Subject: Low-profile transport robot for rack systems

We supply transport units to builders of warehouse picking systems, who run them with their own racks, docks and control software. We need a battery-driven robot that drives under a rack, lifts it off the floor and carries it to the picker. We expect to take 200 a year.

The racks weigh up to 300 kg loaded. Their centre of mass is up to 1.1 m above the floor and within 100 mm of the robot's middle. The underside is 380 mm above the floor, the legs are 750 mm apart and the rack is 1,050 mm deep. The robot must fit within that space, raise the feet at least 15 mm, and do so in 3 seconds or less. Without a rack it must turn on the spot inside a 1.1 m circle. Goods lifts on some sites limit it to 190 kg empty.

It travels at 1.5 m/s and works an 8-hour shift. The halls are dry. Floors have joints and dips of up to 5 mm and ramps of 3%, and carry 50 mm square codes that the robot reads under its middle. It charges at our 48 V dock, whose two sprung contacts press upward at the robot's rear, 64 mm apart and 29 mm above the floor.

People walk in the same aisles, so the robot must satisfy ISO 3691-4. From full speed it must stop within 1.5 m of detecting someone, including a person lying on the floor, and the lifting deck must not trap a hand. It reverses only to dock or to leave a rack.

The builders' own fitters look after it on site. They must be able to change the battery through one opening, without removing the deck.

You are a plate and machining shop, and we know that at this volume you will not build press tools or moulds. Please design around that.

The designer's answer:

**What a tall rack does to a low robot**

The body may be 380 mm high, 750 mm wide and 1,050 mm long. I set the deck at 342 mm and give it 60 mm of stroke, so the rack's feet rise 342 + 60 - 380 = 22 mm.

I aim for 150 kg empty. A piece-by-piece estimate gives 172 kg, so I work the loads with about 470 kg laden. The lift raises the rack and about 20 kg of table: 320 x 9.81 = 3.14 kN.

The hard case is a stop with the rack 100 mm ahead of the middle. About 442 kg then rests on the suspension pivots, with its centre 57 mm ahead of the drive axle and 0.82 m up. The brakes' most, 2.0 m/s², acts 0.74 m above the pivots, like a further shift of 150 mm. The rocker pivots are 165 mm behind the axle and the trailing front castors touch 318 mm ahead. The front castors therefore carry 442 x (165 + 57 + 150) / 483 = 340 kg, or about 170 kg each, plus a few kilograms of axle. I buy castors rated at 250 kg.

**Six wheels on an uneven floor**

Two drive wheels in the middle let the robot turn on the spot, and four castors hold it level. If all six were fixed to the frame, a 5 mm dip would take the load off a drive wheel.

Sprung drive wheels are the usual cure. Here the pair should carry about 38% of the laden weight, or 1.75 kN. Springs set to that would lift the empty robot, which weighs 1.71 kN at most with the changes below, off its castors.

So each drive wheel shares a rocker with a rear castor, and the front castors share a cross axle that rolls about its middle. The frame stands on three pivots, and the wheels' shares follow the payload. A 5 mm dip and a 3% ramp crest each turn a rocker about 1.1° of its 3°. The front axle rolls 1°, which lets one castor stand 7 mm above the other.

All three pivots use the same 25 mm hardened shaft and the same hub with two bronze bushes.

**Driving**

Starting up a 3% ramp at 0.5 m/s² takes 235 N to accelerate, 138 N for the slope and about 92 N for rolling. That is 465 N, or 465 / 2 x 0.0782 = 18 N m a wheel. A 1.27 N m motor through 15:1 at 90% gives 17 N m continuously and 51 N m for seconds. A steady climb needs 9 N m. At 1.5 m/s the 156.4 mm wheel turns at 183 rpm and the motor at 2,750 of its 3,000 rpm.

The gearbox sits inside the wheel and includes the hub bearings. The motor, brake and encoders reach 150 mm inward, through an arch in the frame wall.

**Lifting with a half turn of a crank**

A scissor lift is the obvious low mechanism. With its arms at 10° when lowered, it needs 3.14 / tan 10° = 17.8 kN of thrust.

Instead, four bell cranks on two rock shafts push the table up through short links. Their arms are 60 mm and their levers 75 mm, so the connecting rod carries only 3.14 x 60 / 75 = 2.5 kN. A tie rod brings the rear shaft along.

The crank stands on dead centre at both ends of the stroke, so the load asks no torque of the motor there. At mid-stroke it needs 3.14 kN x 30 mm = 94 N m, and slightly more for the rod's slant. The motor gives 1.27 x 120 x 0.88 = 134 N m through a gearbox rated at 210 N m. Half a turn at 90° a second takes 2 s.

Shafts and rods run in spherical plain bearings, because a welded frame will not hold four bores in line. Four guide rods take the side forces. Their short bushes have 0.3 mm of play, so the rods can lean as the table bends.

The X-shaped carrier under the deck is 20 mm aluminium. Steel of equal stiffness would be about 14 mm thick and twice as heavy, which matters against the 190 kg limit.

**A frame built round the battery**

The 220 mm wide pack sets the inner faces of the two main walls 230 mm apart. Walls, bulkheads, shelves and floor are S235 plate, 4 and 5 mm thick, laser-cut with tabs and slots that locate them for welding. Bearing seats for the lift are bored in the walls before welding. Pivot holes are reamed in line afterwards, because welding moves them.

Rocker plates, front axle, cranks and links are S355. Pivot and rock shafts are C45, turned, hardened and ground.

The steel covers are 1.5 mm sheet, cut flat or rolled, with no pressed shapes. The deck's rim is an aluminium extrusion, the one profile made for this robot. Small fittings such as button pockets and sensor seats are printed in nylon, which needs no mould.

**Seeing people, and fingers**

One safety scanner looks forward through a slot. The front axle crosses below it, so its shelf lies at 143 mm and the beam starts 206 mm up. I tilt it 2° nose down. It is then below 200 mm from 0.1 m ahead of the bumper, and about 100 mm high at 3 m. For the first 0.2 m from rest the robot creeps at 0.1 m/s, and a 7 mm pressure edge covers the gap.

Two scanners on opposite corners would see all round, but the rear corners are full: the fuses stand in one and the safety controller in the other. So the rear has just a camera and two ultrasonic sensors, and I limit reversing to 0.3 m/s.

A second pressure edge runs under the table's outline. It gives 10 mm, and I estimate that the table stops in 5 mm.

**Power and cables**

A 48 V, 30 Ah pack feeds the drives through an isolator, a 40 A fuse and two contactors in series. The dock contacts stay dead until a third contactor closes. Power units stand on the left shelf, controls and the power board on the right, and the wheel drive on the front bulkhead.

Ten grommets and four slotted ducts keep leads out of the linkage. The wheel motors' leads loop in the central bay, because the motors swing with the rockers. A floor camera hangs in the middle, 100 mm up, and sees 80 x 120 mm.

**Assembly and service**

The frame is welded, reamed and coated. The wheel drive, floor camera and lift gearbox go in early, while the bay is empty. Rockers are then offered up from below and the front axle from the front, and their shafts are pushed in from outside. The rest of the lift, the other electrics and the harness follow. Top plate, guides and carrier are built on the bench, lowered on as one unit and joined by four post screws and four link screws. Deck and covers come last.

The rear hatch is held by magnets. Behind it are the isolator, the brake-release key and the battery, which has two screws and one plug.

**Check against the brief**

- Payload 300 kg: met by calculation for castors and lift. The frame must be proof-loaded.
- Fit under the rack: met, at 342 mm high, about 654 mm wide and 911 mm long over bands and bumper.
- Feet raised 15 mm: met, 22 mm less about 1 mm of sag. Lift time: met, 2 s plus a moment to start and stop, of the 3 s allowed.
- Turning circle 1.1 m: met, 0.99 m over the bumper and stop button.
- Mass 190 kg: to be weighed. The estimate is 172 kg, or about 174 kg with the second scanner and skirt, and both are above my 150 kg aim.
- 1.5 m/s, 3% ramps and 5 mm dips: met by calculation for the drives, but the brake tests below may hold the laden robot under 1.5 m/s.
- 8 hours: met by calculation with a new pack. At an estimated mean of 140 W a full 24 Ah pack would last 48 x 24 / 140 = 8.2 hours, but only 6.6 hours if the robot docked at 20% charge, so it would need a top-up within the shift. The bay is full, so the pack holds 30 Ah in the same case, for about 3 kg more, and the robot docks at 10%: 48 x 30 x 0.9 / 140 = 9.3 hours. Below 8 x 140 / (48 x 0.9) = 26 Ah an aged pack falls short and must be replaced. The pack's maker must confirm the fit, and a trial shift the 140 W.
- Dock contacts: met, 64 mm apart and 29 mm up. The buyer must confirm that the dock gives the 15 x 3.65 = 55 V that fills the pack.
- Floor codes: the 50 mm code fits the 80 mm view. At 1.5 m/s it is whole in view for 30 / 1,500 = 20 ms, and the camera's maker must say whether that is enough.
- Stop within 1.5 m: 1.5² / (2 x 1.2) = 0.94 m plus reaction; to be tested. A person lying 1.5 m ahead on the level meets the beam at 151 mm, under the 200 mm of the standard's test body. Past a 3% crest it is up to 49 mm higher, which the new scanners' height must allow for. With the rack 100 mm ahead the stop needs a grip of about 0.5, and more down a ramp, so a dusty floor lengthens it. Brake tests down a dusty 3% ramp must therefore set the laden speed limit. If that is below 1.5 m/s, the drive wheels need tyres with more grip.
- ISO 3691-4: missed in part. Beside the robot the beam stays above 200 mm, and nothing safety-rated looks backward. Both need a risk assessment with the system builder. Two scanners must hang head down in opposite corners, to look all round below 200 mm. The fuses and the dock contactor can move to today's scanner shelf, but the hatch's edge and a rocker buffer must also make way, and the view past the bowed ends is still to be checked.
- Hand at the deck: missed, and the edge is still to be tested. The raised table has no skirt, and on its way up it can crush a hand against the rack. It needs a skirt that folds into the 12 mm under the carrier's tips, which is still to be tried, and the table may rise only while the two scanners see nobody within arm's reach of it. Whether the rack's legs can hide someone from them must be tested too.
- Battery change: met. With the hatch off, the 220 x 140 mm pack slides out through a space 230 mm wide and 145 mm high, and the deck stays on.
- Builders' control software: open. The robot has a computer and a wireless router, but the interface must be agreed with the builders.
- 200 a year without press tools or moulds: met, though the rim needs an extrusion die.

Two weak spots are cured without a new part. An emergency stop in reverse, with the rack 100 mm behind the middle, could lift the front castors by an estimated 4 mm. The computer therefore reverses the robot only while the lift's lower limit switch shows the table down. That costs no time, as it sets the rack down before it leaves it or docks. On sharp laser-cut edges the powder would be thin, and fitters could cut their hands on the hatch. The edges of table, floor plate and covers are therefore brushed round while the blanks are flat, before coating.

I have yet to put the two scanners, with all that must make way for them, and the skirt into the model that follows; both hold up its release.

design.py (build123d, millimetres) builds the pieces and their assembly, and ends with product, the parts list, where each made piece names the folder of its shop programs. Its other words: bodies: what moves as one, the first standing still; joins: how the copies of a body hold; joints: a tree, each at 0 in the pose drawn; stops: copies that meet at the end of a range; loops: pins that close a linkage; couples: gears, screws, belts and cables; rolls: how it runs on the floor; cables: drawn only; order: each copy with the way it comes from, and how far; show: about six seconds of the product at work; along: threaded on before the wire is fixed; carries: the load of its use; yearly: how many are made in a year; spec: the ratings, loads, sizes and flows of such a product; drives: what moves each axis; tools: tool points with their payload. Part 1 of 4:

FILE: design.py
"""Low-profile warehouse transport robot with a lifting deck. x is forward, y to the left, z up."""

import math

from build123d import *


# ---- Body
LENGTH, WIDTH, HEIGHT = 900, 650, 342
CLEARANCE = 25  # under the skirt and the floor plate
BOW_R, CORNER_R = 770, 100
EASE = 6  # flat between bow and corner, where the rolls are reset
SKIN = 1.5  # cover sheet
SKIN_TOP = 328
SEAM_X, SEAM_GAP = 294, 0.8
SEAM_SCREW, END_SCREW = 11, 14  # from the seam to the screws of the side and end covers
COVER_HOLE = 5  # for M4, wide enough for a welded frame and rolled covers
MID_SCREW_X = 100
TOP_ROW, MID_ROW, SKIRT_ROW = 320, 191, 34
REAR_ROWS, FRONT_ROWS, WINDOW_ROW = (SKIRT_ROW, 135, 227), (SKIRT_ROW, 111, MID_ROW), 244
BAND_Z, BAND_H, BAND_T = 42, 40, 2
EDGE_T, EDGE_H, EDGE_END = 7, 42, 335  # safety edge; its ends along the skin
GLAND_Z = 65  # of its lead
SLOT_Z, SLOT_TOP = 200, 229  # scanner slot
SLOT_X, SLOT_SLANT = 188, 28
GAP_HALF, GAP_TOP = 92, 66  # in the rear skirt, for the charging dock
RETURN_L = 16  # the skirt turns inward at the gap
HATCH_HALF, HATCH_STEP, TONGUE_HALF, HATCH_Z, HATCH_GAP = 275, 155, 170, 92, 1
NIB_S, NIB_W = 215, 12  # the hatch stands on two nibs
NOTCH_W, NOTCH_H, NOTCH_SLANT = 68, 16, 7
CUP_DEPTH, CUP_H, CUP_WALL = 14, 30, 3
JAMB_T, JAMB_S, JAMB_Z, JAMB_H = 3, (226, 290), 160, 104
MAGNET_D, MAGNET_S, MAGNET_PITCH = 20, 243, 70
HATCH_SWITCH, HATCH_SWITCH_S, HATCH_SWITCH_HOLES, HATCH_SWITCH_GAP = (36, 13, 26), 215, (22, 0), 3  # length, height, depth
ACTUATOR_T, ACTUATOR_DROP = 13, 3  # it passes under the rim's screws
EYE_Z, EYE_PITCH, EYE_D = 263, 62, 17
BEZEL_L, BEZEL_H, BEZEL_T = 86, 23, 2.5
SONAR_S, SONAR_Z, SONAR_D, SEAT_D = 216, 123, 22, 35
SEAT_DISH, SEAT_DEPTH, SONAR_THREAD = 7, 10, 18
BUTTON_S, BUTTON_Z, BUTTON_D = 298, 286, 22
RESET_S, BUTTON_BRACKET = 330, (40, 16, 3)  # on the rear left corner; width, drop and thickness behind the front stop button
BUTTON_PROUD, BUTTON_FLUTES = 10, 10  # a palm strikes it, and fingers twist it free
POCKET_W, POCKET_R, POCKET_RIM = 32, 4, 1.5  # the rim lies on the cover, which takes the blow
POCKET_BODY, POCKET_DEPTH, POCKET_WALL, POCKET_FLOOR, BUTTON_HOLE = 27, 8.5, 1.5, 2.5, 16.4
FITTING_LIP, FITTING_GAP = 4.5, 0.6  # glue flange behind the cover, and play in its hole

# ---- Rim and deck
RIM_W = 22  # 27 would buckle in the corners' bend
RIM_EDGE, RIM_CROWN = 328.5, (10, 337.5)
RIM_LEG, RIM_FOOT, RIM_WALL = 6, 17, 5
RIM_SCREW_IN, RIM_SCREW_PITCH = 12, 200
DECK_IN, DECK_SEAM = 24.5, 3
TABLE_T, PANEL_T = 8, 6
TABLE_EDGE_W, TABLE_EDGE_H, TABLE_EDGE_IN = 10, 22, 0.5  # sensing edge under the table's outline: it gives 10, and the table stops in 5
TABLE_LEAD, TABLE_LEAD_D, TABLE_LEAD_HOLE = (-100, -202), 12, 30
END_NOTCH_X, END_NOTCH_R = 212, 20
SIDE_NOTCH, SIDE_NOTCH_MID, SIDE_NOTCH_ANGLE = (166, 226), 213, 49
TABLE_SCREW, SIDE_SCREW_X, END_SCREW_X = (315, 279), 154, 316
DOWEL_D, DOWEL_L, DOWEL_Y, DOWEL_RISE, DOWEL_HOLE = 4, 8, 60, 3, (4.2, 3.5)  # keeps an end panel from turning on its screw

# ---- Frame
WALL_T, PLATE_T, SIDE_T, TOP_T, TRAY_T, TAIL_T = 5, 4, 4, 3, 6, 8
BAY = 115  # inner face of the walls
WALL_Y = BAY + WALL_T
FLOOR_TOP, FLOOR_HALF = CLEARANCE + PLATE_T, 128
TAIL_X, MID_X, FRONT_X, NOSE_X = -407, -90, 286, 425  # rear faces of the cross plates; tip of the walls
WALL_REAR, WALL_UPPER_REAR, WALL_FRONT, NOSE_Z = -412, -385, 300, 134  # the front axle swings under the walls' noses
SHELF_Z, SHELF_REAR = 166, -392
SHELF_TOP = SHELF_Z + PLATE_T
TOP_Z = 307
TOP_FACE = TOP_Z + TOP_T
SILL_Z, TRAY_Z, SCANNER_SHELF_Z = 83, 89, 143
BACKING = SKIN + 0.5  # inset of the plates that stand behind a cover
KEEPER_W, KEEPER_PLAY = 25, 1
SERVICE_X, SERVICE_Z = -375, 240
TAB, TAB_PLAY, TAB_SHORT = 30, 0.4, 0.5
LEAD = 0.8  # chamfer at the mouth of a seat
FLOOR_TABS, SHELF_TABS, TRAY_TABS, SCANNER_TABS = (-300, -150, 200), (-340, -150, 120, 240), (-340, -120), (330, 390)
CROSS_TABS, TAIL_TABS, SERVICE_TABS, TOP_TABS = (70, 260), (60,), (273,), (-350, 250)
ARCH_X, ARCH_TOP, ARCH_Y = (-50, 88), 125, 72  # way for the wheel motors through walls and floor
MOTOR_WINDOW = (88, 96)
GROMMET_D = 40
WALL_GROMMETS, LIFT_GROMMET = ((-345, 275), (-295, 275), (235, 205), (235, 255)), (55, 275)
FRONT_GROMMET = (-85, 185)
VENT_X, CLIP_NOTCH = (-305, -210), (50, 20)  # in the walls beside the battery; in its tray, over the pivots' circlips
POSTS, POST_D = ((-262, 280), (155, 240)), 20
WHEEL_WINDOW = (50, 44)  # in the shelf, over the tyre's highest place
HANGER_T, HANGER_W, HANGER_Z, HANGER_Y = 10, 72, 50, 225
OUTRIGGER_PITCH = 52  # one each side of the pivot, so that a knock at the wheel doesn't twist the hanger
RIB_H, STAY_TOP, STAY_HALF = 30, 104, 30
REAR_GUSSET_X = -354  # a gusset lies under each shelf, beside the rocker's rear buffer
SIDE_POST, SIDE_STRUT, SIDE_RAIL, GUSSET_W = (272, 313), (84, 106), 18, 34  # the wheel comes off between the struts
BRACKET_T, BRACKET_W, SIDE_BRACKET_L, END_BRACKET_L, END_BRACKET_X = 4, 40, 340, 150, 385
TOP_WINDOW, LINK_WINDOW = (280, 210), (66, 58)
FLOOR_WINDOW, BRIDGE, BRIDGE_T = (80, 100), (70, 120, 113), 3  # the floor camera sees 80 x 120 from 100 high

# ---- Scanner recess
LINER_T, LINER_BACK, LINER_TIP = 2, (330, 85), 191  # rear edge of its floor
LINER_POSTS = ((320, 235), (385, 170))
SCANNER_X, HOOD_D, SCANNER_PLATE_T = 385, 80, 6
SCANNER_TILT = 2  # nose down: the beam starts 206 high, just over the slot's floor, is under 200 from 0.1 m ahead of the safety edge and at 100 after 3 m
JACKS, JACK_GAP = (70, 124), 2  # four set screws under the scanner's plate set its height and tilt against a target
SCANNER_HOLES, SCANNER_PLATE_HOLES = (60, 70), (70, 150)
CAMERA_X, CAMERA_BRACKET_T, CAMERA_HOLES = 411, 2, 45

# ---- Running gear
WHEEL_D, WHEEL_W, TRACK = 156.4, 38.1, 560
AXLE_Z = WHEEL_D / 2
ROCKER_Y, ROCKER_T, ROCKER_TOP, ROCKER_BOSS, ROCKER_REAR = 247, 10, 143, 67, -385
TOE_X, TOE_TOP, TOE_H = 142, 138.5, 16  # reaches past the wheel to the front buffer
SPIGOT_D, FLANGE_D, FLANGE_T, FLANGE_PCD, ADAPTER_T = 96, 128, 13, 114.5, 4
WHEEL_PCD, WHEEL_WEB = 87, 47
# The frame stands on three points: the pivots of two rockers (drive wheel and rear castor) and that of the front axle (two castors).
# With 300 kg 1100 high and up to 100 off centre, a castor carries 175 kg at most, and a stop at 1.2 m/s2 needs a grip of 0.5.
# The rear castors then stay down to 2.7 m/s2 (3.4 with the load centred); the brakes give 2.0 at most. The robot speeds up at 0.5 m/s2.
PIVOT_X, PIVOT_D, PIVOT_L, ROCK = -165, 25, 175, 3
HUB_D, HUB_L, HUB_Y = 45, 46, 229
PIVOT_BUSH = (25, 32, 20, 39, 3.5)  # bore, outside, length, flange, its thickness
THRUST_T, CLIP_T, CLIP_GROOVE, CLIP_SLOT = 2, 1.2, 23.9, 1.3  # DIN 471
THRUST_Y = HUB_Y + HUB_L + PIVOT_BUSH[4] + 0.1
CLIP_YS = (BAY - 0.1 - CLIP_T, THRUST_Y + THRUST_T + 0.1)
GROOVE_PITCH, PIVOT_Y = CLIP_YS[1] - CLIP_YS[0], (sum(CLIP_YS) + CLIP_T) / 2
BUFFER_D, BUFFER_H, BUFFER_STUD, BUFFER_ARMS, BUFFER_Y = 20, 12, 10, (-205, 295), 250
AXLE_SHIFT = FRONT_X + WALL_T - HANGER_Y  # the front axle has a rocker's shaft and hub: bulkhead and stay stand for hanger and wall
STAY_X = BAY + AXLE_SHIFT
AXLE_X, AXLE_T, AXLE_LOW, AXLE_BACK, AXLE_TOP = 323, 12, 45, 126, 151
AXLE_STOP_Y, ROLL = 165, 1  # one castor may stand 7 over the other
FRONT_CASTOR_X, REAR_CASTOR_X, CASTOR_Y, CASTOR_H, CASTOR_D, TRAIL = 345, -335, 200, 100, 75, 27
CASTOR_PLATE, CASTOR_HOLES, CASTOR_PLATE_T, SEAT_T = (80, 100), (60, 80), 5, 8
SEAT_IN = CASTOR_Y - CASTOR_PLATE[1] / 2 - 3
MOTOR_W, MOTOR_L, MOTOR_FLANGE, MOTOR_PCD, BRAKE_L, ENCODER_L = 60, 102.5, 7.5, 70, 28, 20
WHEEL_RATIO, LIFT_RATIO = 15, 120
# Each gearbox takes its motor's keyed 14 h6 shaft in a slit clamp hub; heights are from the motor's face
CLAMP_BORE, CLAMP_D, CLAMP_Z, CLAMP_L, CLAMP_SLIT, CLAMP_ROOM = 14.03, 34, 5, 11, 1, 1  # the bore is F7: the motor slides in by hand
CLAMP_SCREW_AT, CLAMP_SINK = (4, -11, CLAMP_Z + CLAMP_L / 2), 8  # seat of the M4 across the slit; its counterbore, and the way to it through the housing
CAP_HEAD, CAP_L, CAP_SQUEEZE, CAP_SPOT = (10, 1.5), 6, 0.4, 11  # a rubber cap on a spot face seals that way
WHEEL_CAP_X, LIFT_CAP_X, LIFT_ADAPTER_T, LIFT_MOTOR_TURN = 60, 31.5, 18, 90  # the wheel gearboxes' caps face forward, the lift's upward

# ---- Lift
STROKE, SWING = 60, 30  # the arms swing this many degrees each side of level
ARM, LEVER, LINK_L, CONROD_L = 60, 75, 54, 150
LUG_X, SHAFT_Z = 180, 268
ARM_REACH = ARM * math.cos(math.radians(SWING))
THROW = LEVER * math.sin(math.radians(SWING))
SHAFT_XS = (LUG_X - ARM_REACH, -LUG_X - ARM_REACH)
ARM_Z = SHAFT_Z - STROKE / 2
CRANK_X, CRANK_Z = SHAFT_XS[0] - CONROD_L, SHAFT_Z - LEVER * math.cos(math.radians(SWING))
SHAFT_D, SQUARE, RUNNING = 30, 24, 0.04  # RUNNING comes off each shaft
SQUARE_PLAY = 0.08  # comes off a shaft's milled square, which slides into a broached hole
BUSH_PRESS = 0.05  # bushes are sold s7, for an H7 seat
# Shafts and pins run in spherical plain bearings (ISO 12240-1), which take up the welded frame's errors.
SHAFT_BUSH, PIN_BUSH = (30, 47, 18, 22, 40.7), (12, 26, 12, 16, 22.2)  # bore, outside, width of ring, width and diameter of ball
RING_PRESS = 0.03  # their seats are P7
BOSS_D, BOSS_LIP, BOSS_BORE, COLLAR_D, COLLAR_L, BOSS_PCD = 55, 3, 43, 76, 8, 64
BOSS_L = SHAFT_BUSH[2] + BOSS_LIP
BOSS_FLANGE_T = 5  # the screws' heads lie under the boss's face, clear of the bell crank
BOSS_PLAY = 0.08  # comes off the spigot, which slides into the wall with its bearing pressed in
CRANK_T, LINK_T, HUB_R, EYE_R, ROD_EYE_R, ROD_W = 20, 12, 28, 18, 19, 20
BELL_HUB_R = 30  # leaves a wall round the square's corners
CRANK_Y = WALL_Y + COLLAR_L + (SHAFT_BUSH[3] - SHAFT_BUSH[2]) / 2 + 0.5
PIN_Y = CRANK_Y + CRANK_T
CRANK_BUFFER_ARM = 48  # rubber catches the crank 4 degrees past either dead centre
SQUARE_L = CRANK_T - 0.5  # short of the crank's face, so that the end screw clamps it
SHAFT_L = 2 * (CRANK_Y + SQUARE_L)
GEARBOX_D, GEARBOX_L, GEARBOX_PILOT, GEARBOX_PCD, OUTPUT_D = 115, 110, 80, 100, 25
OUTPUT_L, SHOULDER_L, OUTPUT_TAP = 55, 5, 22  # the stock shaft of a 115 frame, from the mounting face; M10 to DIN 332
KEY_W, KEY_L, KEY_TOP, KEYWAY_TOP = 8, 40, 15.5, 15.8  # DIN 6885; tops from the axis
CRANK_HUB_Y, CRANK_HUB_L = BAY + SHOULDER_L, OUTPUT_L - SHOULDER_L + 0.5  # past the shaft's tip, so that the end screw clamps it on the shoulder
CRANK_HUB_R, CRANK_HUB_OFF, CRANK_WASHER = 22, 5, (11, 34, 3)  # the hub is thick over the keyway, and thin toward the rod's eye
ROD_BOW, ROD_CROWN = (44.5, 4, 25), (45, 29, 30)  # x, y, radius: the connecting rod arches over the hub
CARRIER_T, CARRIER, CARRIER_WINDOW, CARRIER_ROOT, CARRIER_TIP = 20, (370, 360), (140, 100), (165, 115, 72), 10  # its tips sag about 1 under 300 kg
REBATE_Y, REBATE = 265, 8  # under the tips, which lie close behind the sensing edge
CARRIER_Z = HEIGHT - TABLE_T - CARRIER_T
LUG_W, LUG_HOLES, LUG_TAP = 40, (22, 0), 12
GUIDE, GUIDE_BUSH, GUIDE_SEAT = (230, 210), (20, 23, 16.5, 30, 1.5), (40, 15)
GUIDE_D = GUIDE_BUSH[0] - 0.3  # short plastic bushes with this play let the rods lean as the carrier sags
ROD_HOLE, ROD_SINK, ROD_WASHER = 10, (18, 10), (8.4, 16, 1.6)  # a rod floats 1 each way until it stands in its bush and is screwed tight
STOP_RING_T = CARRIER_Z - TOP_FACE  # rubber: the crank passes its dead centre even if the table stands 1 off
GUIDE_END = TOP_Z - GUIDE_SEAT[1] - GUIDE_BUSH[4] - STROKE - STOP_RING_T
END_TAP, END_WASHER_D, END_WASHER_T = 20, 28, 3  # M8 in rods and posts; the rock shafts take the crank's M10 and its washer
LIMIT_GAP, LIMIT_R, LIMIT_ANGLES = 2, 80, (-41, 43)  # inductive: the lever's edge covers each in the table's last 2 mm

# ---- Electrics
BATTERY, BATTERY_FOOT, PLUG_Y = (300, 220, 140), (12, 160), 30
BLOCK, BLOCK_Z, BLOCK_SCREW_Y, BLOCK_SCREW_Z = (35, 176, 30), 34, 70, 52
BLOCK_WASHER = (6.4, 18, 1.6)
CONTACT, CONTACT_Y, CONTACT_PITCH = (30, 50, 5), 32, 26
CONTACT_WASHER, CONTACT_NUT_H, CONTACT_SCREW_L = (5.3, 15, 1), 4.7, 50
SLEEVE_D, SLEEVE_HOLE = 10, 10.2  # brass sleeves take the nuts' pressure and carry the current through the block
FOOT_T = 4  # base plates of the units
CHARGE_SOCKET = (-45, 24, 10)  # on the pack, for a hand charger: y, diameter, height
WHEEL_DRIVE_AT, WHEEL_DRIVE_HOLES = (0, 150), (100, 80)  # in the bay, on the front bulkhead
LIFT_DRIVE_AT, LIFT_DRIVE_HOLES = (25, 270), (112, 30)
CHOPPER_AT, CHOPPER_HOLES = (145, 285), (80, 0)
COMPUTER_AT, COMPUTER_HOLES = (40, -268), (142, 70)
SPEAKER_AT, SPEAKER_HOLES = (155, -285), (64, 0)
FLOOR_CAMERA_HOLES = (0, 52)
IMU_AT, IMU_HOLES = (90, 0), (0, 48)
BOARD_AT, BOARD, BOARD_HOLES, BOARD_RISE = (-135, -272), (140, 90, 1.6), (130, 80), 10
BOARD_INLET, BOARD_OUTLETS = (-60, 0), [(55, y) for y in (25, 10, -5, -25)]
RAIL_ATS, RAIL_L, RAIL_H, RAIL_HOLES = ((-340, 207.5, 0), (-340, -207.5, 180), (-140, 270, -90)), 170, 7.5, (0, 140)  # EN 60715, 35 wide: x, y, turn
SWITCH_Y, SWITCH_Z, ISOLATOR_HOLES = 80, 272, (0, 52)
ANTENNA_AT, ANTENNA_D = (370, 120), 40
DUCT_W, DUCT_H, DUCT_T, DUCT_SLOT, DUCT_PITCH = 30, 40, 1.5, 12, 25  # the ducts keep the cables out of the linkage's way
SHELF_DUCT_AT, SHELF_DUCT_L, SHELF_DUCT_SCREWS = (-30, 200), 500, (-200, 0, 200)
BAY_DUCT_AT, BAY_DUCT_L, BAY_DUCT_SCREWS = (175, 115), 125, (-50, 50)
# where the plugs stand on each unit, and the height of their tops
WHEEL_DRIVE_PLUGS = [(x, y) for y in (-15, 15) for x in (-40, -20, 0, 20, 40)], 41
LIFT_DRIVE_PLUGS = [(x, y) for x in (-40, -20, 0, 20, 40) for y in (-20, 20)], 40
COMPUTER_PLUGS = [(x, y) for x in (-55, -40, -25) for y in (-32, -12, 8, 28)], 59
SPEAKER_PLUG, CHOPPER_PLUG, IMU_PLUG = ([(0, 0)], 30), ([(-20, 0)], 40), ([(0, 0)], 21)
FLOOR_CAMERA_PLUG = (28, 0, 19)  # in its side
# units on the rails: length, width, terminals, height
FUSE_HOLDER = 80, 90, [(-30, -20), (-30, 25), (30, -20), (30, 25), (15, 2.5)], 70  # the last is the minus terminal
CONTACTOR = 85, 45, [(-30, -12.5), (-30, 12.5), (0, -2.5), (30, -12.5), (30, 12.5)], 75  # poles 0 to 3 and 1 to 4; 2 is the coil
PRECHARGE = 80, 18, [(-25, 0), (0, 0), (25, 0)], 50
JUNCTION = 80, 36, [(-30, 6), (-15, -9), (0, 6), (15, -9), (30, 6)], 50
SAFETY = 90, 80, [(x, y) for x in (-30, -15, 0, 15, 30) for y in (-17.5, 2.5, 17.5)] + [(x, 32.5) for x in (-30, 0, 30)], 75
ROUTER = 80, 30, [(x, -7.5) for x in (-30, -10, 10, 30)], 75
END_CLAMP = 44, 10, [], 35

CLEAR = {3: 3.4, 4: 4.5, 5: 5.5, 6: 6.6, 8: 9}  # clearance holes
SUNK = 2.24  # ISO 10642 head, in thread diameters
SIDES = (1, -1)  # left, right
LOW = (Align.CENTER, Align.CENTER, Align.MIN)
HIGH = (Align.CENTER, Align.CENTER, Align.MAX)

# ---- The skin in plan. A station s is measured along it from the middle of an end; an inset, inward from it.
BOW = math.asin((WIDTH / 2 - CORNER_R) / math.hypot(BOW_R - CORNER_R, EASE)) - math.atan2(EASE, BOW_R - CORNER_R)
CORNER_X = LENGTH / 2 - BOW_R * (1 - math.cos(BOW)) - EASE * math.sin(BOW) - CORNER_R * math.cos(BOW)
S_BOW = BOW_R * BOW
S_CORNER = S_BOW + EASE
S_SIDE = S_CORNER + CORNER_R * (math.pi / 2 - BOW)
S_SCREW = S_SIDE + CORNER_X - SEAM_X - END_SCREW
S_END = S_SIDE + CORNER_X - SEAM_X - SEAM_GAP / 2
SIDE_HALF = SEAM_X - SEAM_GAP / 2
SIDE_SCREW_XS = (SEAM_SCREW - SEAM_X, -MID_SCREW_X, MID_SCREW_X, SEAM_X - SEAM_SCREW)
SIDE_LOW_SCREWS = [(x, SKIRT_ROW) for x in SIDE_SCREW_XS] + [(x, MID_ROW) for x in SIDE_SCREW_XS[::3]]
SIDE_SCREWS = SIDE_LOW_SCREWS + [(x, TOP_ROW) for x in SIDE_SCREW_XS]
RIM_SCREWS = (-RIM_SCREW_PITCH, 0, RIM_SCREW_PITCH)


def station(s, inset=0):
    """x, y and the angle of the outward normal at a station of the front end."""
    run, side = abs(s), math.copysign(1, s)
    if run <= S_CORNER:
        angle, past = min(run / BOW_R, BOW), max(run - S_BOW, 0)
        x, y, radius = LENGTH / 2 - BOW_R, 0, BOW_R
    else:
        angle, past = min(BOW + (run - S_CORNER) / CORNER_R, math.pi / 2), max(run - S_SIDE, 0)
        x, y, radius = CORNER_X, WIDTH / 2 - CORNER_R, CORNER_R
    x += (radius - inset) * math.cos(angle) - past * math.sin(angle)
    y += (radius - inset) * math.sin(angle) + past * math.cos(angle)
    return x, side * y, side * angle


def on_skin(s, z, inset=0):
    """The place of a fitting on the front end: its z points outward, its y up."""
    x, y, angle = station(s, inset)
    return Plane((x, y, z), (-math.sin(angle), math.cos(angle), 0), (math.cos(angle), math.sin(angle), 0)).location


def skin_edges(start, end, inset):
    knots = [k for k in (-S_SIDE, -S_CORNER, -S_BOW, S_BOW, S_CORNER, S_SIDE) if start < k < end]
    edges = []
    for a, b in zip([start, *knots], [*knots, end]):
        p, q, r = (station(s, inset) for s in (a, (a + b) / 2, b))
        edges.append(Edge.make_line(p[:2], r[:2]) if abs(p[2] - r[2]) < 1e-9 else Edge.make_three_point_arc(p[:2], q[:2], r[:2]))
    return edges


def strip(start, end, outer, inner, z=0):
    """The section of a wall that follows the skin between two stations and two insets."""
    ends = [Edge.make_line(station(s, outer)[:2], station(s, inner)[:2]) for s in (start, end)]
    return Pos(0, 0, z) * Face(Wire(skin_edges(start, end, outer) + skin_edges(start, end, inner) + ends))


def plan(inset):
    """The whole outline."""
    front = skin_edges(-S_SIDE, S_SIDE, inset)
    sides = [Edge.make_line((-CORNER_X, s * (WIDTH / 2 - inset)), (CORNER_X, s * (WIDTH / 2 - inset))) for s in SIDES]
    face = Face(Wire(front + [e.rotate(Axis.Z, 180) for e in front] + sides))
    return face if face.normal_at().Z > 0 else -face


def outline(*corners):
    """A face through corners (x, y) or (x, y, fillet radius)."""
    face = Face(Wire.make_polygon([c[:2] for c in corners]))
    for x, y, *radius in corners:
        if radius:
            face = face.fillet_2d(radius[0], [face.vertices().sort_by_distance((x, y, 0))[0]])
    return face if face.normal_at().Z > 0 else -face


def box(x0, x1, y0, y1, radius=0):
    return outline(*[(x, y, radius)[: 3 if radius else 2] for x, y in ((x0, y0), (x1, y0), (x1, y1), (x0, y1))])


def hull(*circles):
    """The face inside a belt laid anticlockwise round circles (x, y, radius); one with a negative radius presses on it from outside."""
    pairs = list(zip(circles, circles[1:] + circles[:1]))
    normals = [math.atan2(b[1] - a[1], b[0] - a[0]) - math.acos((a[2] - b[2]) / math.dist(a[:2], b[:2])) for a, b in pairs]
    rim = lambda c, angle: (c[0] + c[2] * math.cos(angle), c[1] + c[2] * math.sin(angle))
    edges = []
    for (a, b), on, off in zip(pairs, normals, normals[1:] + normals[:1]):
        wrap = (off - on) % math.copysign(math.tau, b[2])
        edges += [Edge.make_line(rim(a, on), rim(b, on)), Edge.make_three_point_arc(rim(b, on), rim(b, on + wrap / 2), rim(b, off))]
    return Face(Wire(edges))


def grid(pitch, centre=(0, 0)):
    """The corners of a hole pattern; a pitch of 0 gives a pair."""
    return sorted({(centre[0] + i * pitch[0] / 2, centre[1] + j * pitch[1] / 2) for i in SIDES for j in SIDES})


def ring(diameter, count, start=0, centre=(0, 0)):
    angles = [math.radians(start + 360 * k / count) for k in range(count)]
    return [(centre[0] + diameter / 2 * math.cos(a), centre[1] + diameter / 2 * math.sin(a)) for a in angles]


def corners(point):
    """A point and its mirror images: front left, front right, rear left, rear right."""
    return [(i * point[0], j * point[1]) for i in SIDES for j in SIDES]


def holes(points, diameter):
    with Locations(*points):
        Circle(diameter / 2, mode=Mode.SUBTRACT)


def slots(points, length, width):
    """Openings for the tabs of a plate that is welded in."""
    with Locations(*points):
        Rectangle(length + TAB_PLAY, width + TAB_PLAY, mode=Mode.SUBTRACT)


def countersunk(points, z, thread):
    with Locations(*[(x, y, z) for x, y in points]):
        CounterSinkHole(CLEAR[thread] / 2, SUNK * thread / 2, counter_sink_angle=90)


def lead_in(points, diameter, *faces):
    """Chamfers the mouths of bores, in the underside (0) or in the face at a height."""
    with Locations(*[Pos(x, y, z) * Rot(0 if z else 180, 0, 0) for x, y in points for z in faces]):
        Cone(diameter / 2, diameter / 2 + LEAD, LEAD, align=HIGH, mode=Mode.SUBTRACT)


def in_plan(place):
    """A place on the skin, seen from above: its x runs along the skin, its y inward."""
    return Plane((*tuple(place.position)[:2], 0), place.x_axis.direction, (0, 0, 1)).location


def turned(*profile):
    """The section (radius, z) of a round piece."""
    return Plane.XZ * outline(*profile)


# ---- Hole patterns that two pieces share
PIVOT = (PIVOT_X, AXLE_Z)
AXLE_PIVOT = (0, AXLE_Z)
ROCKER_BUFFERS = [PIVOT_X + arm for arm in BUFFER_ARMS]
AXLE_STOPS = [(AXLE_X + AXLE_T / 2, side * AXLE_STOP_Y) for side in SIDES]
BUTTON_BRACKET_AT = on_skin(BUTTON_S, BUTTON_Z, POCKET_DEPTH + POCKET_FLOOR + BUTTON_BRACKET[2] / 2)
HATCH_SWITCH_AT = Rot(0, 0, 180) * on_skin(HATCH_SWITCH_S, TOP_Z - HATCH_SWITCH[1] / 2, SKIN + ACTUATOR_T + HATCH_SWITCH_GAP + HATCH_SWITCH[2] / 2)
HATCH_SWITCH_TAPS = [tuple((HATCH_SWITCH_AT * Pos(*p)).position)[:2] for p in grid(HATCH_SWITCH_HOLES)]
CRANK_BUFFERS = grid((2 * CRANK_BUFFER_ARM, 0), (CRANK_X, -CRANK_Y - CRANK_T / 2))
BOSS_SEATS = [(x, SHAFT_Z) for x in SHAFT_XS]
BOSS_SCREWS = ring(BOSS_PCD, 4, 45)
LUG_SCREWS = [p for centre in corners((LUG_X, CRANK_Y + CRANK_T / 2)) for p in grid(LUG_HOLES, centre)]
SCANNER_SHELF_TURN = Pos(SCANNER_X, SCANNER_SHELF_Z) * Rot(0, 0, -SCANNER_TILT) * Pos(-SCANNER_X, 0)  # in a wall
RAILS = [Pos(x, y, SHELF_TOP) * Rot(0, 0, turn) for x, y, turn in RAIL_ATS]
RAIL_SCREWS = [tuple((rail * Pos(*p)).position)[:2] for rail in RAILS for p in grid(RAIL_HOLES)]
SHELF_DUCT_TAPS = [(SHELF_DUCT_AT[0] + x, side * SHELF_DUCT_AT[1]) for side in SIDES for x in SHELF_DUCT_SCREWS]
LIMITS = [(SHAFT_XS[0] + LIMIT_R * math.sin(a), SHAFT_Z - LIMIT_R * math.cos(a)) for a in map(math.radians, LIMIT_ANGLES)]
GEARBOX_SCREWS = ring(GEARBOX_PCD, 4, 0, (CRANK_X, CRANK_Z))
POST_PLACES = [(x, side * y) for x, y in POSTS for side in SIDES]
LINER_POST_PLACES = [(x, side * y) for x, y in LINER_POSTS for side in SIDES]
RIM_SCREW_PLACES = [(end * x, y) for end in SIDES for x, y, _ in (station(s, RIM_SCREW_IN) for s in RIM_SCREWS)] + [(x, side * (WIDTH / 2 - RIM_SCREW_IN)) for side in SIDES for x in RIM_SCREWS]
BLOCK_SCREWS = [(side * BLOCK_SCREW_Y, BLOCK_SCREW_Z) for side in SIDES]
CONTACT_SCREWS = [p for side in SIDES for p in grid((0, CONTACT_PITCH), (0, side * CONTACT_Y))]
BATTERY_SCREWS = grid((0, BATTERY_FOOT[1]), (MID_X - BATTERY[0] - BATTERY_FOOT[0] + 4, 0))
SHELF_TAPS = grid(LIFT_DRIVE_HOLES, LIFT_DRIVE_AT) + grid(CHOPPER_HOLES, CHOPPER_AT) + grid(COMPUTER_HOLES, COMPUTER_AT) + grid(SPEAKER_HOLES, SPEAKER_AT)


# ---------------------------------------------------------------- Frame (all of it
def make_floor_plate():
    with BuildPart() as floor:
        with BuildSketch():
            add(plan(BACKING))  # its nose backs the safety edge
            add(box(TAIL_X, LENGTH, -FLOOR_HALF, FLOOR_HALF, 4), mode=Mode.INTERSECT)
            for side in SIDES:
                add(box(ARCH_X[0], -ARCH_X[0], side * ARCH_Y, side * 2 * FLOOR_HALF, 10), mode=Mode.SUBTRACT)
                slots([(x, side * (BAY + WALL_T / 2)) for x in FLOOR_TABS], TAB, WALL_T)
            RectangleRounded(*FLOOR_WINDOW, 8, mode=Mode.SUBTRACT)
            slots(grid((0, BRIDGE[1] - BRIDGE_T)), TAB, BRIDGE_T + TAB_PLAY)
            holes(grid(IMU_HOLES, IMU_AT), 4)
        extrude(amount=PLATE_T)
    return floor.part


def wall_sketch():
    """What both walls share, in x and z."""
    with BuildSketch() as wall:
        add(outline((WALL_REAR, FLOOR_TOP), (ARCH_X[0], FLOOR_TOP), (ARCH_X[0], ARCH_TOP, 20), (ARCH_X[1], ARCH_TOP, 20), (ARCH_X[1], FLOOR_TOP), (WALL_FRONT, FLOOR_TOP),
                    (WALL_FRONT, NOSE_Z, 10), (NOSE_X, NOSE_Z, 3), (NOSE_X, SHELF_TOP + 6, 3), (WALL_FRONT, SHELF_TOP + 6, 5), (WALL_FRONT, TOP_Z, 3),
                    (WALL_UPPER_REAR, TOP_Z, 3), (WALL_UPPER_REAR, SHELF_TOP + 6, 5), (WALL_REAR, SHELF_TOP + 6, 3)))
        with Locations(*[(x, FLOOR_TOP) for x in FLOOR_TABS]):
            Rectangle(TAB, 2 * (PLATE_T - TAB_SHORT))
        with Locations(*[(x, TOP_Z) for x in TOP_TABS]):
            Rectangle(TAB - TAB_PLAY, 2 * (TOP_T - TAB_SHORT))  # key the top plate against the table's side forces
        for tabs, z, t in ((SHELF_TABS, SHELF_Z, PLATE_T), (TRAY_TABS, TRAY_Z, TRAY_T)):
            slots([(x, z + t / 2) for x in tabs], TAB, t)
        slots([SCANNER_SHELF_TURN * Pos(x, PLATE_T / 2) for x in SCANNER_TABS], TAB, PLATE_T)
        for tabs, x, t in ((CROSS_TABS, MID_X, WALL_T), (CROSS_TABS, FRONT_X, WALL_T), (TAIL_TABS, TAIL_X, TAIL_T), (SERVICE_TABS, SERVICE_X, PLATE_T)):
            slots([(x + t / 2, z) for z in tabs], t, TAB)
        holes([PIVOT], PIVOT_D)  # H7, reamed in one pass with the hanger
        holes(BOSS_SEATS, BOSS_D)  # H7, bored: the bosses' spigots carry the lift's load
        holes([(x + u, SHAFT_Z + v) for x in SHAFT_XS for u, v in BOSS_SCREWS] + [(BAY_DUCT_AT[0] + x, BAY_DUCT_AT[1]) for x in BAY_DUCT_SCREWS], 4)
        holes(WALL_GROMMETS, GROMMET_D)
        add(box(*VENT_X, TRAY_Z + 20, SHELF_Z - 20, 12), mode=Mode.SUBTRACT)  # lets the battery's heat out
    return wall.sketch


def make_left_wall():
    with BuildPart() as wall:
        with BuildSketch():
            add(wall_sketch())
            with Locations((CRANK_X, SHELF_TOP + 1 + MOTOR_WINDOW[1] / 2)):
                RectangleRounded(*MOTOR_WINDOW, 12, mode=Mode.SUBTRACT)
            holes(LIMITS, 12.5)
            holes([LIFT_GROMMET], GROMMET_D)
        extrude(amount=WALL_T)
        lead_in([PIVOT], PIVOT_D, 0)
        lead_in(BOSS_SEATS, BOSS_D, 0)
    return wall.part


def make_right_wall():
    with BuildPart() as wall:
        with BuildSketch():
            add(wall_sketch())
            holes([(CRANK_X, CRANK_Z)], GEARBOX_PILOT + TAB_PLAY)
            holes(GEARBOX_SCREWS, CLEAR[8])
        extrude(amount=WALL_T)
        lead_in([PIVOT], PIVOT_D, WALL_T)
        lead_in(BOSS_SEATS, BOSS_D, WALL_T)
    return wall.part


def cross_sketch(start, end, tabs):
    """A plate between the walls, with a tab into each; its x runs across the robot."""
    with BuildSketch() as plate:
        add(box(-BAY, BAY, start, end))
        with Locations(*[(0, at) for at in tabs]):
            Rectangle(2 * (WALL_Y - TAB_SHORT), TAB)
    return plate.sketch


def make_mid_bulkhead():
    with BuildPart() as plate:
        with BuildSketch():
            add(cross_sketch(FLOOR_TOP, TOP_Z, CROSS_TABS))
            add(box(30 - BAY, BAY - 30, TRAY_Z + 25, SERVICE_Z - 25, 20), mode=Mode.SUBTRACT)
        extrude(amount=WALL_T)
    return plate.part


def make_front_bulkhead():
    with BuildPart() as plate:
        with BuildSketch():
            add(cross_sketch(FLOOR_TOP, TOP_Z, CROSS_TABS))
            holes([FRONT_GROMMET], GROMMET_D)
            holes(grid(WHEEL_DRIVE_HOLES, WHEEL_DRIVE_AT), 4)
            holes([AXLE_PIVOT], PIVOT_D)  # H7, reamed in one pass with the stay
            add(box(30 - BAY, BAY - 30, SLOT_TOP, TOP_Z - 20, 20), mode=Mode.SUBTRACT)
        extrude(amount=WALL_T)
        lead_in([AXLE_PIVOT], PIVOT_D, WALL_T)
    return plate.part


def make_axle_stay():
    half = [(BAY, FLOOR_TOP), (BAY, FLOOR_TOP + RIB_H), (STAY_HALF, STAY_TOP, 20)]
    with BuildPart() as stay:  # holds the rear end of the front axle's shaft
        with BuildSketch():
            add(outline(*half, *[(-x, *rest) for x, *rest in half[::-1]]))
            holes([AXLE_PIVOT], PIVOT_D)  # H7
        extrude(amount=WALL_T)
        lead_in([AXLE_PIVOT], PIVOT_D, WALL_T)
    return stay.part


def make_tail_plate():
    with BuildPart() as plate:
        with BuildSketch():
            add(cross_sketch(FLOOR_TOP, SILL_Z, TAIL_TABS))
            holes(BLOCK_SCREWS, 6)
        extrude(amount=TAIL_T)
    return plate.part


def make_sill():
    with BuildPart() as sill:  # backs the rear cover's neck, and roofs the charge contacts' nuts
        with BuildSketch():
            add(plan(BACKING))
            add(box(-LENGTH, TAIL_X + TAIL_T, -BAY, BAY), mode=Mode.INTERSECT)
        extrude(amount=PLATE_T)
    return sill.part


def make_battery_keeper():
    with BuildPart() as keeper:  # holds the pack's front end down
        with BuildSketch():
            add(box(MID_X - KEEPER_W, MID_X, -BAY, BAY))
        extrude(amount=PLATE_T)
    return keeper.part


def make_service_panel():
    with BuildPart() as plate:
        with BuildSketch():
            add(cross_sketch(SERVICE_Z, TOP_Z, SERVICE_TABS))
            holes(grid(ISOLATOR_HOLES, (SWITCH_Y, SWITCH_Z)), 4)
            holes([(-SWITCH_Y, SWITCH_Z)], 22.3)  # IEC 60947-5-1 panel hole
        extrude(amount=PLATE_T)
    return plate.part


def make_battery_tray():
    with BuildPart() as plate:
        with BuildSketch():
            add(cross_sketch(WALL_REAR, MID_X, TRAY_TABS).rotate(Axis.Z, -90))
            add(box(TAIL_X + 60, MID_X - 40, 50 - BAY, BAY - 50, 20), mode=Mode.SUBTRACT)
            with Locations(*[(PIVOT_X, side * BAY) for side in SIDES]):
                RectangleRounded(CLIP_NOTCH[0], 2 * CLIP_NOTCH[1], 5, mode=Mode.SUBTRACT)
            holes(BATTERY_SCREWS, 6)
        extrude(amount=TRAY_T)
    return plate.part


def make_scanner_shelf():
    with BuildPart() as plate:
        with BuildSketch():
            add(cross_sketch(FRONT_X + WALL_T, SCANNER_X + 50, SCANNER_TABS).rotate(Axis.Z, -90))
            holes(grid(SCANNER_PLATE_HOLES, (SCANNER_X, 0)), 4)
        extrude(amount=PLATE_T)
    return plate.part


def shelf_sketch(side):
    with BuildSketch() as shelf:
        add(plan(SKIN + SIDE_T))
        add(box(SHELF_REAR, NOSE_X, side * WALL_Y, side * WIDTH), mode=Mode.INTERSECT)
        with Locations(*[(x, side * WALL_Y) for x in SHELF_TABS]):
            Rectangle(TAB, 2 * (WALL_T - TAB_SHORT))
        slots([(PIVOT_X, side * (HANGER_Y - HANGER_T / 2))], TAB, HANGER_T)
        holes([(x, side * y) for x, y in POSTS], CLEAR[8])
        holes([(x, side * BUFFER_Y) for x in ROCKER_BUFFERS] + [(x, y) for x, y in AXLE_STOPS if y * side > 0], CLEAR[6])
        with Locations((0, side * TRACK / 2)):
            RectangleRounded(*WHEEL_WINDOW, 5, mode=Mode.SUBTRACT)  # the unit above closes it
        holes([(x, y) for x, y in LINER_POST_PLACES + RAIL_SCREWS + SHELF_DUCT_TAPS + SHELF_TAPS if y * side > 0], 4)
    return shelf.sketch


def make_left_shelf():
    with BuildPart() as shelf:
        extrude(shelf_sketch(1), PLATE_T)
    return shelf.part


def make_right_shelf():
    with BuildPart() as shelf:
        with BuildSketch():
            add(shelf_sketch(-1))
            holes(grid(BOARD_HOLES, BOARD_AT), 3)
            holes(CRANK_BUFFERS, CLEAR[6])
            holes([SPEAKER_AT] + ring(24, 6, 0, SPEAKER_AT), 7)  # the sound leaves downward
        extrude(amount=PLATE_T)
    return shelf.part


def make_hanger():
    rear, front = PIVOT_X - HANGER_W / 2, PIVOT_X + HANGER_W / 2
    with BuildPart() as hanger:
        with BuildSketch():
            add(outline((rear, SHELF_Z), (rear, HANGER_Z, 8), (front, HANGER_Z, 8), (front, SHELF_Z)))
            with Locations((PIVOT_X, SHELF_Z)):
                Rectangle(TAB, 2 * (PLATE_T - TAB_SHORT))
            holes([PIVOT], PIVOT_D)  # H7
        extrude(amount=HANGER_T)
        lead_in([PIVOT], PIVOT_D, 0, HANGER_T)
    return hanger.part


def make_outrigger():
    span = HANGER_Y - HANGER_T - WALL_Y
    with BuildPart() as web:
        with BuildSketch():
            add(outline((0, FLOOR_TOP), (FLOOR_HALF - WALL_Y, FLOOR_TOP), (span, HANGER_Z + 10), (span, SHELF_Z), (0, SHELF_Z)))
            holes([(span / 2, (HANGER_Z + SHELF_Z) / 2)], 45)
        extrude(amount=PLATE_T)
    return web.part


def make_cross_rib():
    with BuildPart() as rib:  # carries the outriggers' thrust across the bay
        with BuildSketch():
            add(box(-BAY, BAY, FLOOR_TOP, FLOOR_TOP + RIB_H))
        extrude(amount=PLATE_T)
    return rib.part


def channel(width, height, t, radius):
    """The section of a bent U, its back on y = 0."""
    with BuildSketch() as section:
        add(outline((-width / 2, height), (-width / 2, 0, radius + t), (width / 2, 0, radius + t), (width / 2, height)))
        add(outline((t - width / 2, height), (t - width / 2, t, radius), (width / 2 - t, t, radius), (width / 2 - t, height)), mode=Mode.SUBTRACT)
    return section.sketch


def angle(length, height, t):
    """The section of a bent L, its corner on the origin."""
    return outline((0, 0, 2 * t), (length, 0), (length, t), (t, t, t), (t, height), (0, height))


def make_side_frame():
    (inner, outer), (way, strut) = SIDE_POST, SIDE_STRUT
    low, under, high = CLEARANCE + 1, SHELF_Z - SIDE_RAIL / 2, SHELF_TOP + SIDE_RAIL / 2
    rear, front = REAR_ROWS[-1] + 12, SLOT_Z - 1
    with BuildPart() as frame:
        with BuildSketch():
            add(outline((-outer, low, 3), (-way, low, 3), (-way, under, 20), (way, under, 20), (way, low, 3), (outer, low, 3),
                        (outer, front, 3), (inner, front, 3), (inner, high, 5), (-inner, high, 5), (-inner, rear, 3), (-outer, rear, 3)))
            for end in SIDES:
                add(box(end * strut, end * inner, low + SIDE_RAIL, under, 10), mode=Mode.SUBTRACT)
            holes(SIDE_LOW_SCREWS + [(-SEAM_X - END_SCREW, z) for z in REAR_ROWS] + [(SEAM_X + END_SCREW, z) for z in FRONT_ROWS], 4)
        extrude(amount=SIDE_T)
    return frame.part


def make_gusset():
    low = CLEARANCE + SIDE_RAIL
    with BuildPart() as gusset:
        with BuildSketch():
            add(outline((0, low), (2 * PLATE_T, low), (GUSSET_W, SHELF_Z), (0, SHELF_Z)))
        extrude(amount=PLATE_T)
    return gusset.part


def make_shaft_boss():
    seat, spigot, low = (SHAFT_BUSH[1] - RING_PRESS) / 2, (BOSS_D - BOSS_PLAY) / 2, COLLAR_L - BOSS_L
    with BuildPart() as boss:
        revolve(turned((BOSS_BORE / 2, low), (spigot - 1, low), (spigot, low + 1), (spigot, 0), (COLLAR_D / 2, 0), (COLLAR_D / 2, BOSS_FLANGE_T), (BOSS_D / 2, BOSS_FLANGE_T), (BOSS_D / 2, COLLAR_L),
                       (seat + LEAD, COLLAR_L), (seat, COLLAR_L - LEAD), (seat, low + BOSS_LIP), (BOSS_BORE / 2, low + BOSS_LIP)), Axis.Z)
        with Locations(*BOSS_SCREWS):
            Hole(CLEAR[4] / 2)
    return boss.part


def tapped_ends(length, thread=8):
    """A blind tapped hole in each end of a bar that stands on z = 0."""
    with Locations(Pos(0, 0, 0), Pos(0, 0, length) * Rot(180, 0, 0)):
        Cylinder(thread / 2, END_TAP, align=LOW, mode=Mode.SUBTRACT)


def make_post():
    with BuildPart() as post:
        Cylinder(POST_D / 2, TOP_Z - SHELF_TOP, align=LOW)
        chamfer(post.edges().filter_by(GeomType.CIRCLE), 0.5)
        tapped_ends(TOP_Z - SHELF_TOP)
    return post.part


def make_top_plate():
    with BuildPart() as plate:
        with BuildSketch():
            add(plan(SKIN + 1))
            RectangleRounded(*TOP_WINDOW, 25, mode=Mode.SUBTRACT)
            with Locations(*corners((LUG_X - 8, PIN_Y + 3))):
                RectangleRounded(LINK_WINDOW[0] + 16, LINK_WINDOW[1], 8, mode=Mode.SUBTRACT)
            holes(corners(GUIDE), GUIDE_BUSH[1] + TAB_PLAY)
            slots([p for side in SIDES for p in grid((0, BRACKET_W - BRACKET_T), (0, side * TABLE_SCREW[1]))], TAB, BRACKET_T + TAB_PLAY)
            slots([p for end in SIDES for x in (END_SCREW_X, END_BRACKET_X) for p in grid((BRACKET_W - BRACKET_T, 0), (end * x, 0))], BRACKET_T + TAB_PLAY, TAB)
            slots([(x, side * (BAY + WALL_T / 2)) for x in TOP_TABS for side in SIDES], TAB, WALL_T + TAB_PLAY)
            slots([in_plan(BUTTON_BRACKET_AT)], TAB, BUTTON_BRACKET[2])
            holes([TABLE_LEAD], TABLE_LEAD_HOLE)
            holes(HATCH_SWITCH_TAPS, 4)
            holes(POST_PLACES, CLEAR[8])
            holes(RIM_SCREW_PLACES, COVER_HOLE)
        extrude(amount=TOP_T)
    return plate.part

def make_guide_seat():
    with BuildPart() as seat:
        Cylinder(GUIDE_SEAT[0] / 2, GUIDE_SEAT[1], align=LOW)
        Hole(GUIDE_BUSH[1] / 2)  # H7, reamed after welding
        lead_in([(0, 0)], GUIDE_BUSH[1], 0)
    return seat.part


def bridge(length, width, height, t, taps, dowels=()):
    """A bent U that lies on its back, with a tab on each leg for the plate that it is welded to."""
    with BuildPart() as bracket:
        extrude(Plane.YZ.offset(-length / 2) * channel(width, height, t, t), length, dir=(1, 0, 0))
        with Locations(*[(x, y, height) for x, y in grid((0, width - t))]):
            Box(TAB, t, TOP_T - TAB_SHORT, align=LOW)
        with Locations(*taps):
            Hole(4 / 2)
        for at in dowels:
            with Locations(at):
                Hole((DOWEL_D - RING_PRESS) / 2)
    return bracket.part


def make_side_bracket():
    return bridge(SIDE_BRACKET_L, BRACKET_W, HEIGHT - PANEL_T - TOP_FACE, BRACKET_T, grid((2 * SIDE_SCREW_X, 0)))


def make_end_bracket():
    return bridge(END_BRACKET_L, BRACKET_W, HEIGHT - PANEL_T - TOP_FACE, BRACKET_T, [(0, 0)], [(DOWEL_Y, 0)])


def make_camera_bridge():
    return bridge(*BRIDGE, BRIDGE_T, grid(FLOOR_CAMERA_HOLES))


def make_camera_bracket():
    drop = TOP_Z - EYE_Z
    with BuildPart() as bracket:
        extrude(Plane.YZ.offset(-35) * angle(drop + 14, 22, CAMERA_BRACKET_T), 70, dir=(1, 0, 0))
        with Locations(*grid((CAMERA_HOLES, 0), (0, drop))):
            Hole(CLEAR[4] / 2)
    return bracket.part


def make_button_bracket():
    (width, drop, t), rise = BUTTON_BRACKET, TOP_Z - BUTTON_Z
    with BuildPart() as bracket:  # takes the blow on the front stop button, which the window could not
        with BuildSketch():
            add(outline((-width / 2, rise), (-width / 2, -drop, 8), (width / 2, -drop, 8), (width / 2, rise)))
            with Locations((0, rise)):
                Rectangle(TAB, 2 * (TOP_T - TAB_SHORT))
            holes([(0, 0)], BUTTON_HOLE)
        extrude(amount=t)
    return bracket.part


# ---------------------------------------------------------------- Rockers and front axle
def make_rocker_plate():
    low, seat = AXLE_Z - ROCKER_BOSS + 1, CASTOR_H + SEAT_T
    with BuildPart() as plate:
        with BuildSketch():
            add(outline((ROCKER_REAR, ROCKER_TOP, 3), (ROCKER_REAR, seat), (REAR_CASTOR_X + 75, seat, 20), (PIVOT_X - 25, AXLE_Z - 40, 40), (PIVOT_X / 4, low, 60), (ROCKER_BOSS, low, 60),
                        (ROCKER_BOSS, AXLE_Z + 25, 20), (TOE_X, TOE_TOP - TOE_H, 3), (TOE_X, TOE_TOP, 2), (ROCKER_BOSS + 20, TOE_TOP), (ROCKER_BOSS, ROCKER_TOP)))
            holes([(0, AXLE_Z)], SPIGOT_D + RUNNING)  # H8, pilots the drive unit
            holes(ring(FLANGE_PCD, 4, 0, (0, AXLE_Z)), 6)
            holes([PIVOT], HUB_D + TAB_PLAY)
        extrude(amount=ROCKER_T)
        lead_in([(0, AXLE_Z)], SPIGOT_D + RUNNING, 0, ROCKER_T)
    return plate.part


def make_front_axle():
    seat, tip, knee = CASTOR_H + SEAT_T, CASTOR_Y + CASTOR_PLATE[1] / 2, WALL_Y + 3
    half = [(HUB_D, AXLE_LOW, 40), (SEAT_IN, CASTOR_D + 10, 5), (SEAT_IN, seat), (tip, seat), (tip, seat + 12, 3),
            (AXLE_STOP_Y + BUFFER_D, AXLE_TOP, 20), (knee + 16, AXLE_TOP, 10), (knee, AXLE_BACK, 6)]
    with BuildPart() as axle:  # its x runs across the robot
        with BuildSketch():
            add(outline(*half, *[(-x, *rest) for x, *rest in half[::-1]]))
            holes([AXLE_PIVOT], HUB_D + TAB_PLAY)
        extrude(amount=AXLE_T)
    return axle.part


def make_castor_seat():
    with BuildPart() as seat:
        with BuildSketch():
            add(box(-CASTOR_PLATE[0] / 2 - 5, CASTOR_PLATE[0] / 2 + 5, SEAT_IN - CASTOR_Y, ROCKER_Y + ROCKER_T + 8 - CASTOR_Y, 8))
            holes(grid(CASTOR_HOLES), 8)
        extrude(amount=SEAT_T)
    return seat.part


def make_rocker_hub():
    with BuildPart() as hub:
        Cylinder(HUB_D / 2, HUB_L, align=LOW)
        Hole(PIVOT_BUSH[1] / 2)  # H7, bored after welding
        chamfer(hub.edges().filter_by(GeomType.CIRCLE), 0.8)
    return hub.part


def make_pivot_shaft():
    with BuildPart() as shaft:
        Cylinder((PIVOT_D - RUNNING) / 2, PIVOT_L)
        chamfer(shaft.edges().filter_by(GeomType.CIRCLE), 1)
        with BuildSketch(*[Plane.XY.offset(side * GROOVE_PITCH / 2) for side in SIDES]):
            Circle(PIVOT_D)
            Circle(CLIP_GROOVE / 2, mode=Mode.SUBTRACT)
        extrude(amount=CLIP_SLOT / 2, both=True, mode=Mode.SUBTRACT)
    return shaft.part


# ---------------------------------------------------------------- Lift
def make_rock_shaft():
    with BuildPart() as shaft:
        Cylinder((SHAFT_D - RUNNING) / 2, SHAFT_L, align=LOW)
        with BuildSketch(Plane.XY, Plane.XY.offset(SHAFT_L - SQUARE_L)):
            Circle(SHAFT_D)
            Rectangle(SQUARE - SQUARE_PLAY, SQUARE - SQUARE_PLAY, mode=Mode.SUBTRACT)
        extrude(amount=SQUARE_L, mode=Mode.SUBTRACT)
        ends = shaft.edges().group_by(Axis.Z)
        chamfer(ends[0] + ends[-1], LEAD)
        tapped_ends(SHAFT_L, 10)
    return shaft.part


def make_bell_crank():
    with BuildPart() as crank:
        with BuildSketch():
            add(hull((0, 0, HUB_R), (0, -LEVER, EYE_R), (ARM, 0, EYE_R)))
            Circle(BELL_HUB_R)
            Rectangle(SQUARE, SQUARE, mode=Mode.SUBTRACT)
            holes([(ARM, 0), (0, -LEVER)], 12)
        extrude(amount=CRANK_T)
    return crank.part


def make_crank():
    with BuildPart() as crank:  # z = 0 lies on the shaft's shoulder
        with BuildSketch(Plane.XY.offset(CRANK_Y - CRANK_HUB_Y)):
            add(hull((0, 0, HUB_R), (-THROW, 0, EYE_R)))
            holes([(-THROW, 0)], 12)
        extrude(amount=CRANK_T)
        with Locations((CRANK_HUB_OFF, 0)):
            Cylinder(CRANK_HUB_R, CRANK_HUB_L, align=LOW)
        with BuildSketch():
            Circle(OUTPUT_D / 2)  # H7
            add(box(0, KEYWAY_TOP, -KEY_W / 2, KEY_W / 2))
        extrude(amount=CRANK_HUB_L, mode=Mode.SUBTRACT)
        lead_in([(0, 0)], OUTPUT_D, 0)
    return crank.part


def rod(length, arched=False):
    """A flat rod with a spherical bearing's seat at each end."""
    eyes, seat = [(0, 0), (length, 0)], PIN_BUSH[1] - RING_PRESS
    with BuildPart() as bar:
        with BuildSketch() as shape:
            if arched:
                add(hull((*eyes[0], ROD_EYE_R), (*ROD_BOW[:2], -ROD_BOW[2]), (*eyes[1], ROD_EYE_R), ROD_CROWN))
            elif length > 2 * LINK_L:
                with Locations(*eyes):
                    Circle(ROD_EYE_R)
                add(box(0, length, -ROD_W / 2, ROD_W / 2))
                fillet([v for v in shape.vertices() if abs(v.Y) > 1], ROD_EYE_R)
            else:
                add(hull((*eyes[0], ROD_EYE_R), (*eyes[1], ROD_EYE_R)))
            holes(eyes, seat)
        extrude(amount=LINK_T)
        lead_in(eyes, seat, LINK_T)
    return bar.part


def make_link():
    return rod(LINK_L)


def make_tie_rod():
    return rod(2 * LUG_X)


def make_connecting_rod():
    return rod(CONROD_L, arched=True)


def carrier_sketch():
    with BuildSketch() as carrier:
        RectangleRounded(*CARRIER, 10)
        for root, tip in zip(corners(CARRIER_ROOT), corners(TABLE_SCREW)):
            add(hull((*root, CARRIER_ROOT[2]), (*tip, CARRIER_TIP)))
        RectangleRounded(*CARRIER_WINDOW, 40, mode=Mode.SUBTRACT)
    return carrier.sketch


def make_carrier():
    with BuildPart() as carrier:
        with BuildSketch():
            add(carrier_sketch())
            holes(corners(TABLE_SCREW), 6)
        extrude(amount=CARRIER_T)
        with BuildSketch():
            for side in SIDES:
                add(box(-LENGTH / 2, LENGTH / 2, side * REBATE_Y, side * WIDTH / 2))
        extrude(amount=REBATE, mode=Mode.SUBTRACT)
        countersunk(LUG_SCREWS, CARRIER_T, 8)
        with Locations(*[(x, y, CARRIER_T) for x, y in corners(GUIDE)]):
            CounterBoreHole(ROD_HOLE / 2, ROD_SINK[0] / 2, ROD_SINK[1])
    return carrier.part


def make_lug():
    rise, half = CARRIER_Z - ARM_Z - LINK_L, LUG_W / 2
    with BuildPart() as lug:
        with BuildSketch():
            Circle(half)
            add(box(-half, half, 0, rise))
            holes([(0, 0)], 12)
        extrude(amount=CRANK_T)
        with Locations(*[Pos(x, rise, CRANK_T / 2) * Rot(90, 0, 0) for x, _ in grid(LUG_HOLES)]):
            Cylinder(8 / 2, LUG_TAP, align=LOW, mode=Mode.SUBTRACT)
    return lug.part


def make_guide_rod():
    with BuildPart() as guide:
        Cylinder(GUIDE_D / 2, CARRIER_Z - GUIDE_END, align=LOW)
        chamfer(guide.edges().filter_by(GeomType.CIRCLE), 1)
        tapped_ends(CARRIER_Z - GUIDE_END)
    return guide.part


# ---------------------------------------------------------------- Deck and rim
def end_notch(grow):
    apex, reach = END_NOTCH_X - grow * math.sqrt(2), LENGTH / 3
    return outline((apex, 0, END_NOTCH_R + grow), (apex + reach, -reach), (apex + reach, reach))


def side_notch(grow):
    x, y = SIDE_NOTCH
    far = x + (WIDTH / 2 - y) / math.tan(math.radians(SIDE_NOTCH_ANGLE))
    with BuildSketch() as notch:
        with BuildLine():
            ThreePointArc((-x, y), (0, SIDE_NOTCH_MID), (x, y))
            Polyline((x, y), (far, WIDTH / 2), (-far, WIDTH / 2), (-x, y))
        make_face()
        fillet(notch.vertices().group_by(Axis.Y)[0], 10)
        offset(amount=grow, kind=Kind.INTERSECTION)
    return notch.sketch


def table_sketch(inset=0):
    with BuildSketch() as table:
        add(plan(DECK_IN + inset))
        for turn in (0, 180):
            add(end_notch(DECK_SEAM / 2 + inset).rotate(Axis.Z, turn), mode=Mode.SUBTRACT)
            add(side_notch(DECK_SEAM / 2 + inset).rotate(Axis.Z, turn), mode=Mode.SUBTRACT)
    return table.sketch


def make_table():
    with BuildPart() as table:
        extrude(table_sketch(), TABLE_T)
        countersunk(corners(TABLE_SCREW), TABLE_T, 6)
    return table.part


def infill(notch, screws, dowels=()):
    with BuildPart() as panel:
        with BuildSketch() as shape:
            add(plan(DECK_IN))
            add(notch, mode=Mode.INTERSECT)
            fillet(shape.vertices().sort_by(lambda v: math.hypot(v.X, v.Y) * min(abs(v.X), abs(v.Y)))[-2:], 1.5)
        extrude(amount=PANEL_T)
        countersunk(screws, PANEL_T, 4)
        for at in dowels:
            with Locations(at):
                Cylinder(DOWEL_HOLE[0] / 2, DOWEL_HOLE[1], align=LOW, mode=Mode.SUBTRACT)
    return panel.part


def make_end_panel():
    return infill(end_notch(-DECK_SEAM / 2), [(END_SCREW_X, 0)], [(END_SCREW_X, DOWEL_Y)])


def make_side_panel():
    return infill(side_notch(-DECK_SEAM / 2), [(side * SIDE_SCREW_X, TABLE_SCREW[1]) for side in SIDES])
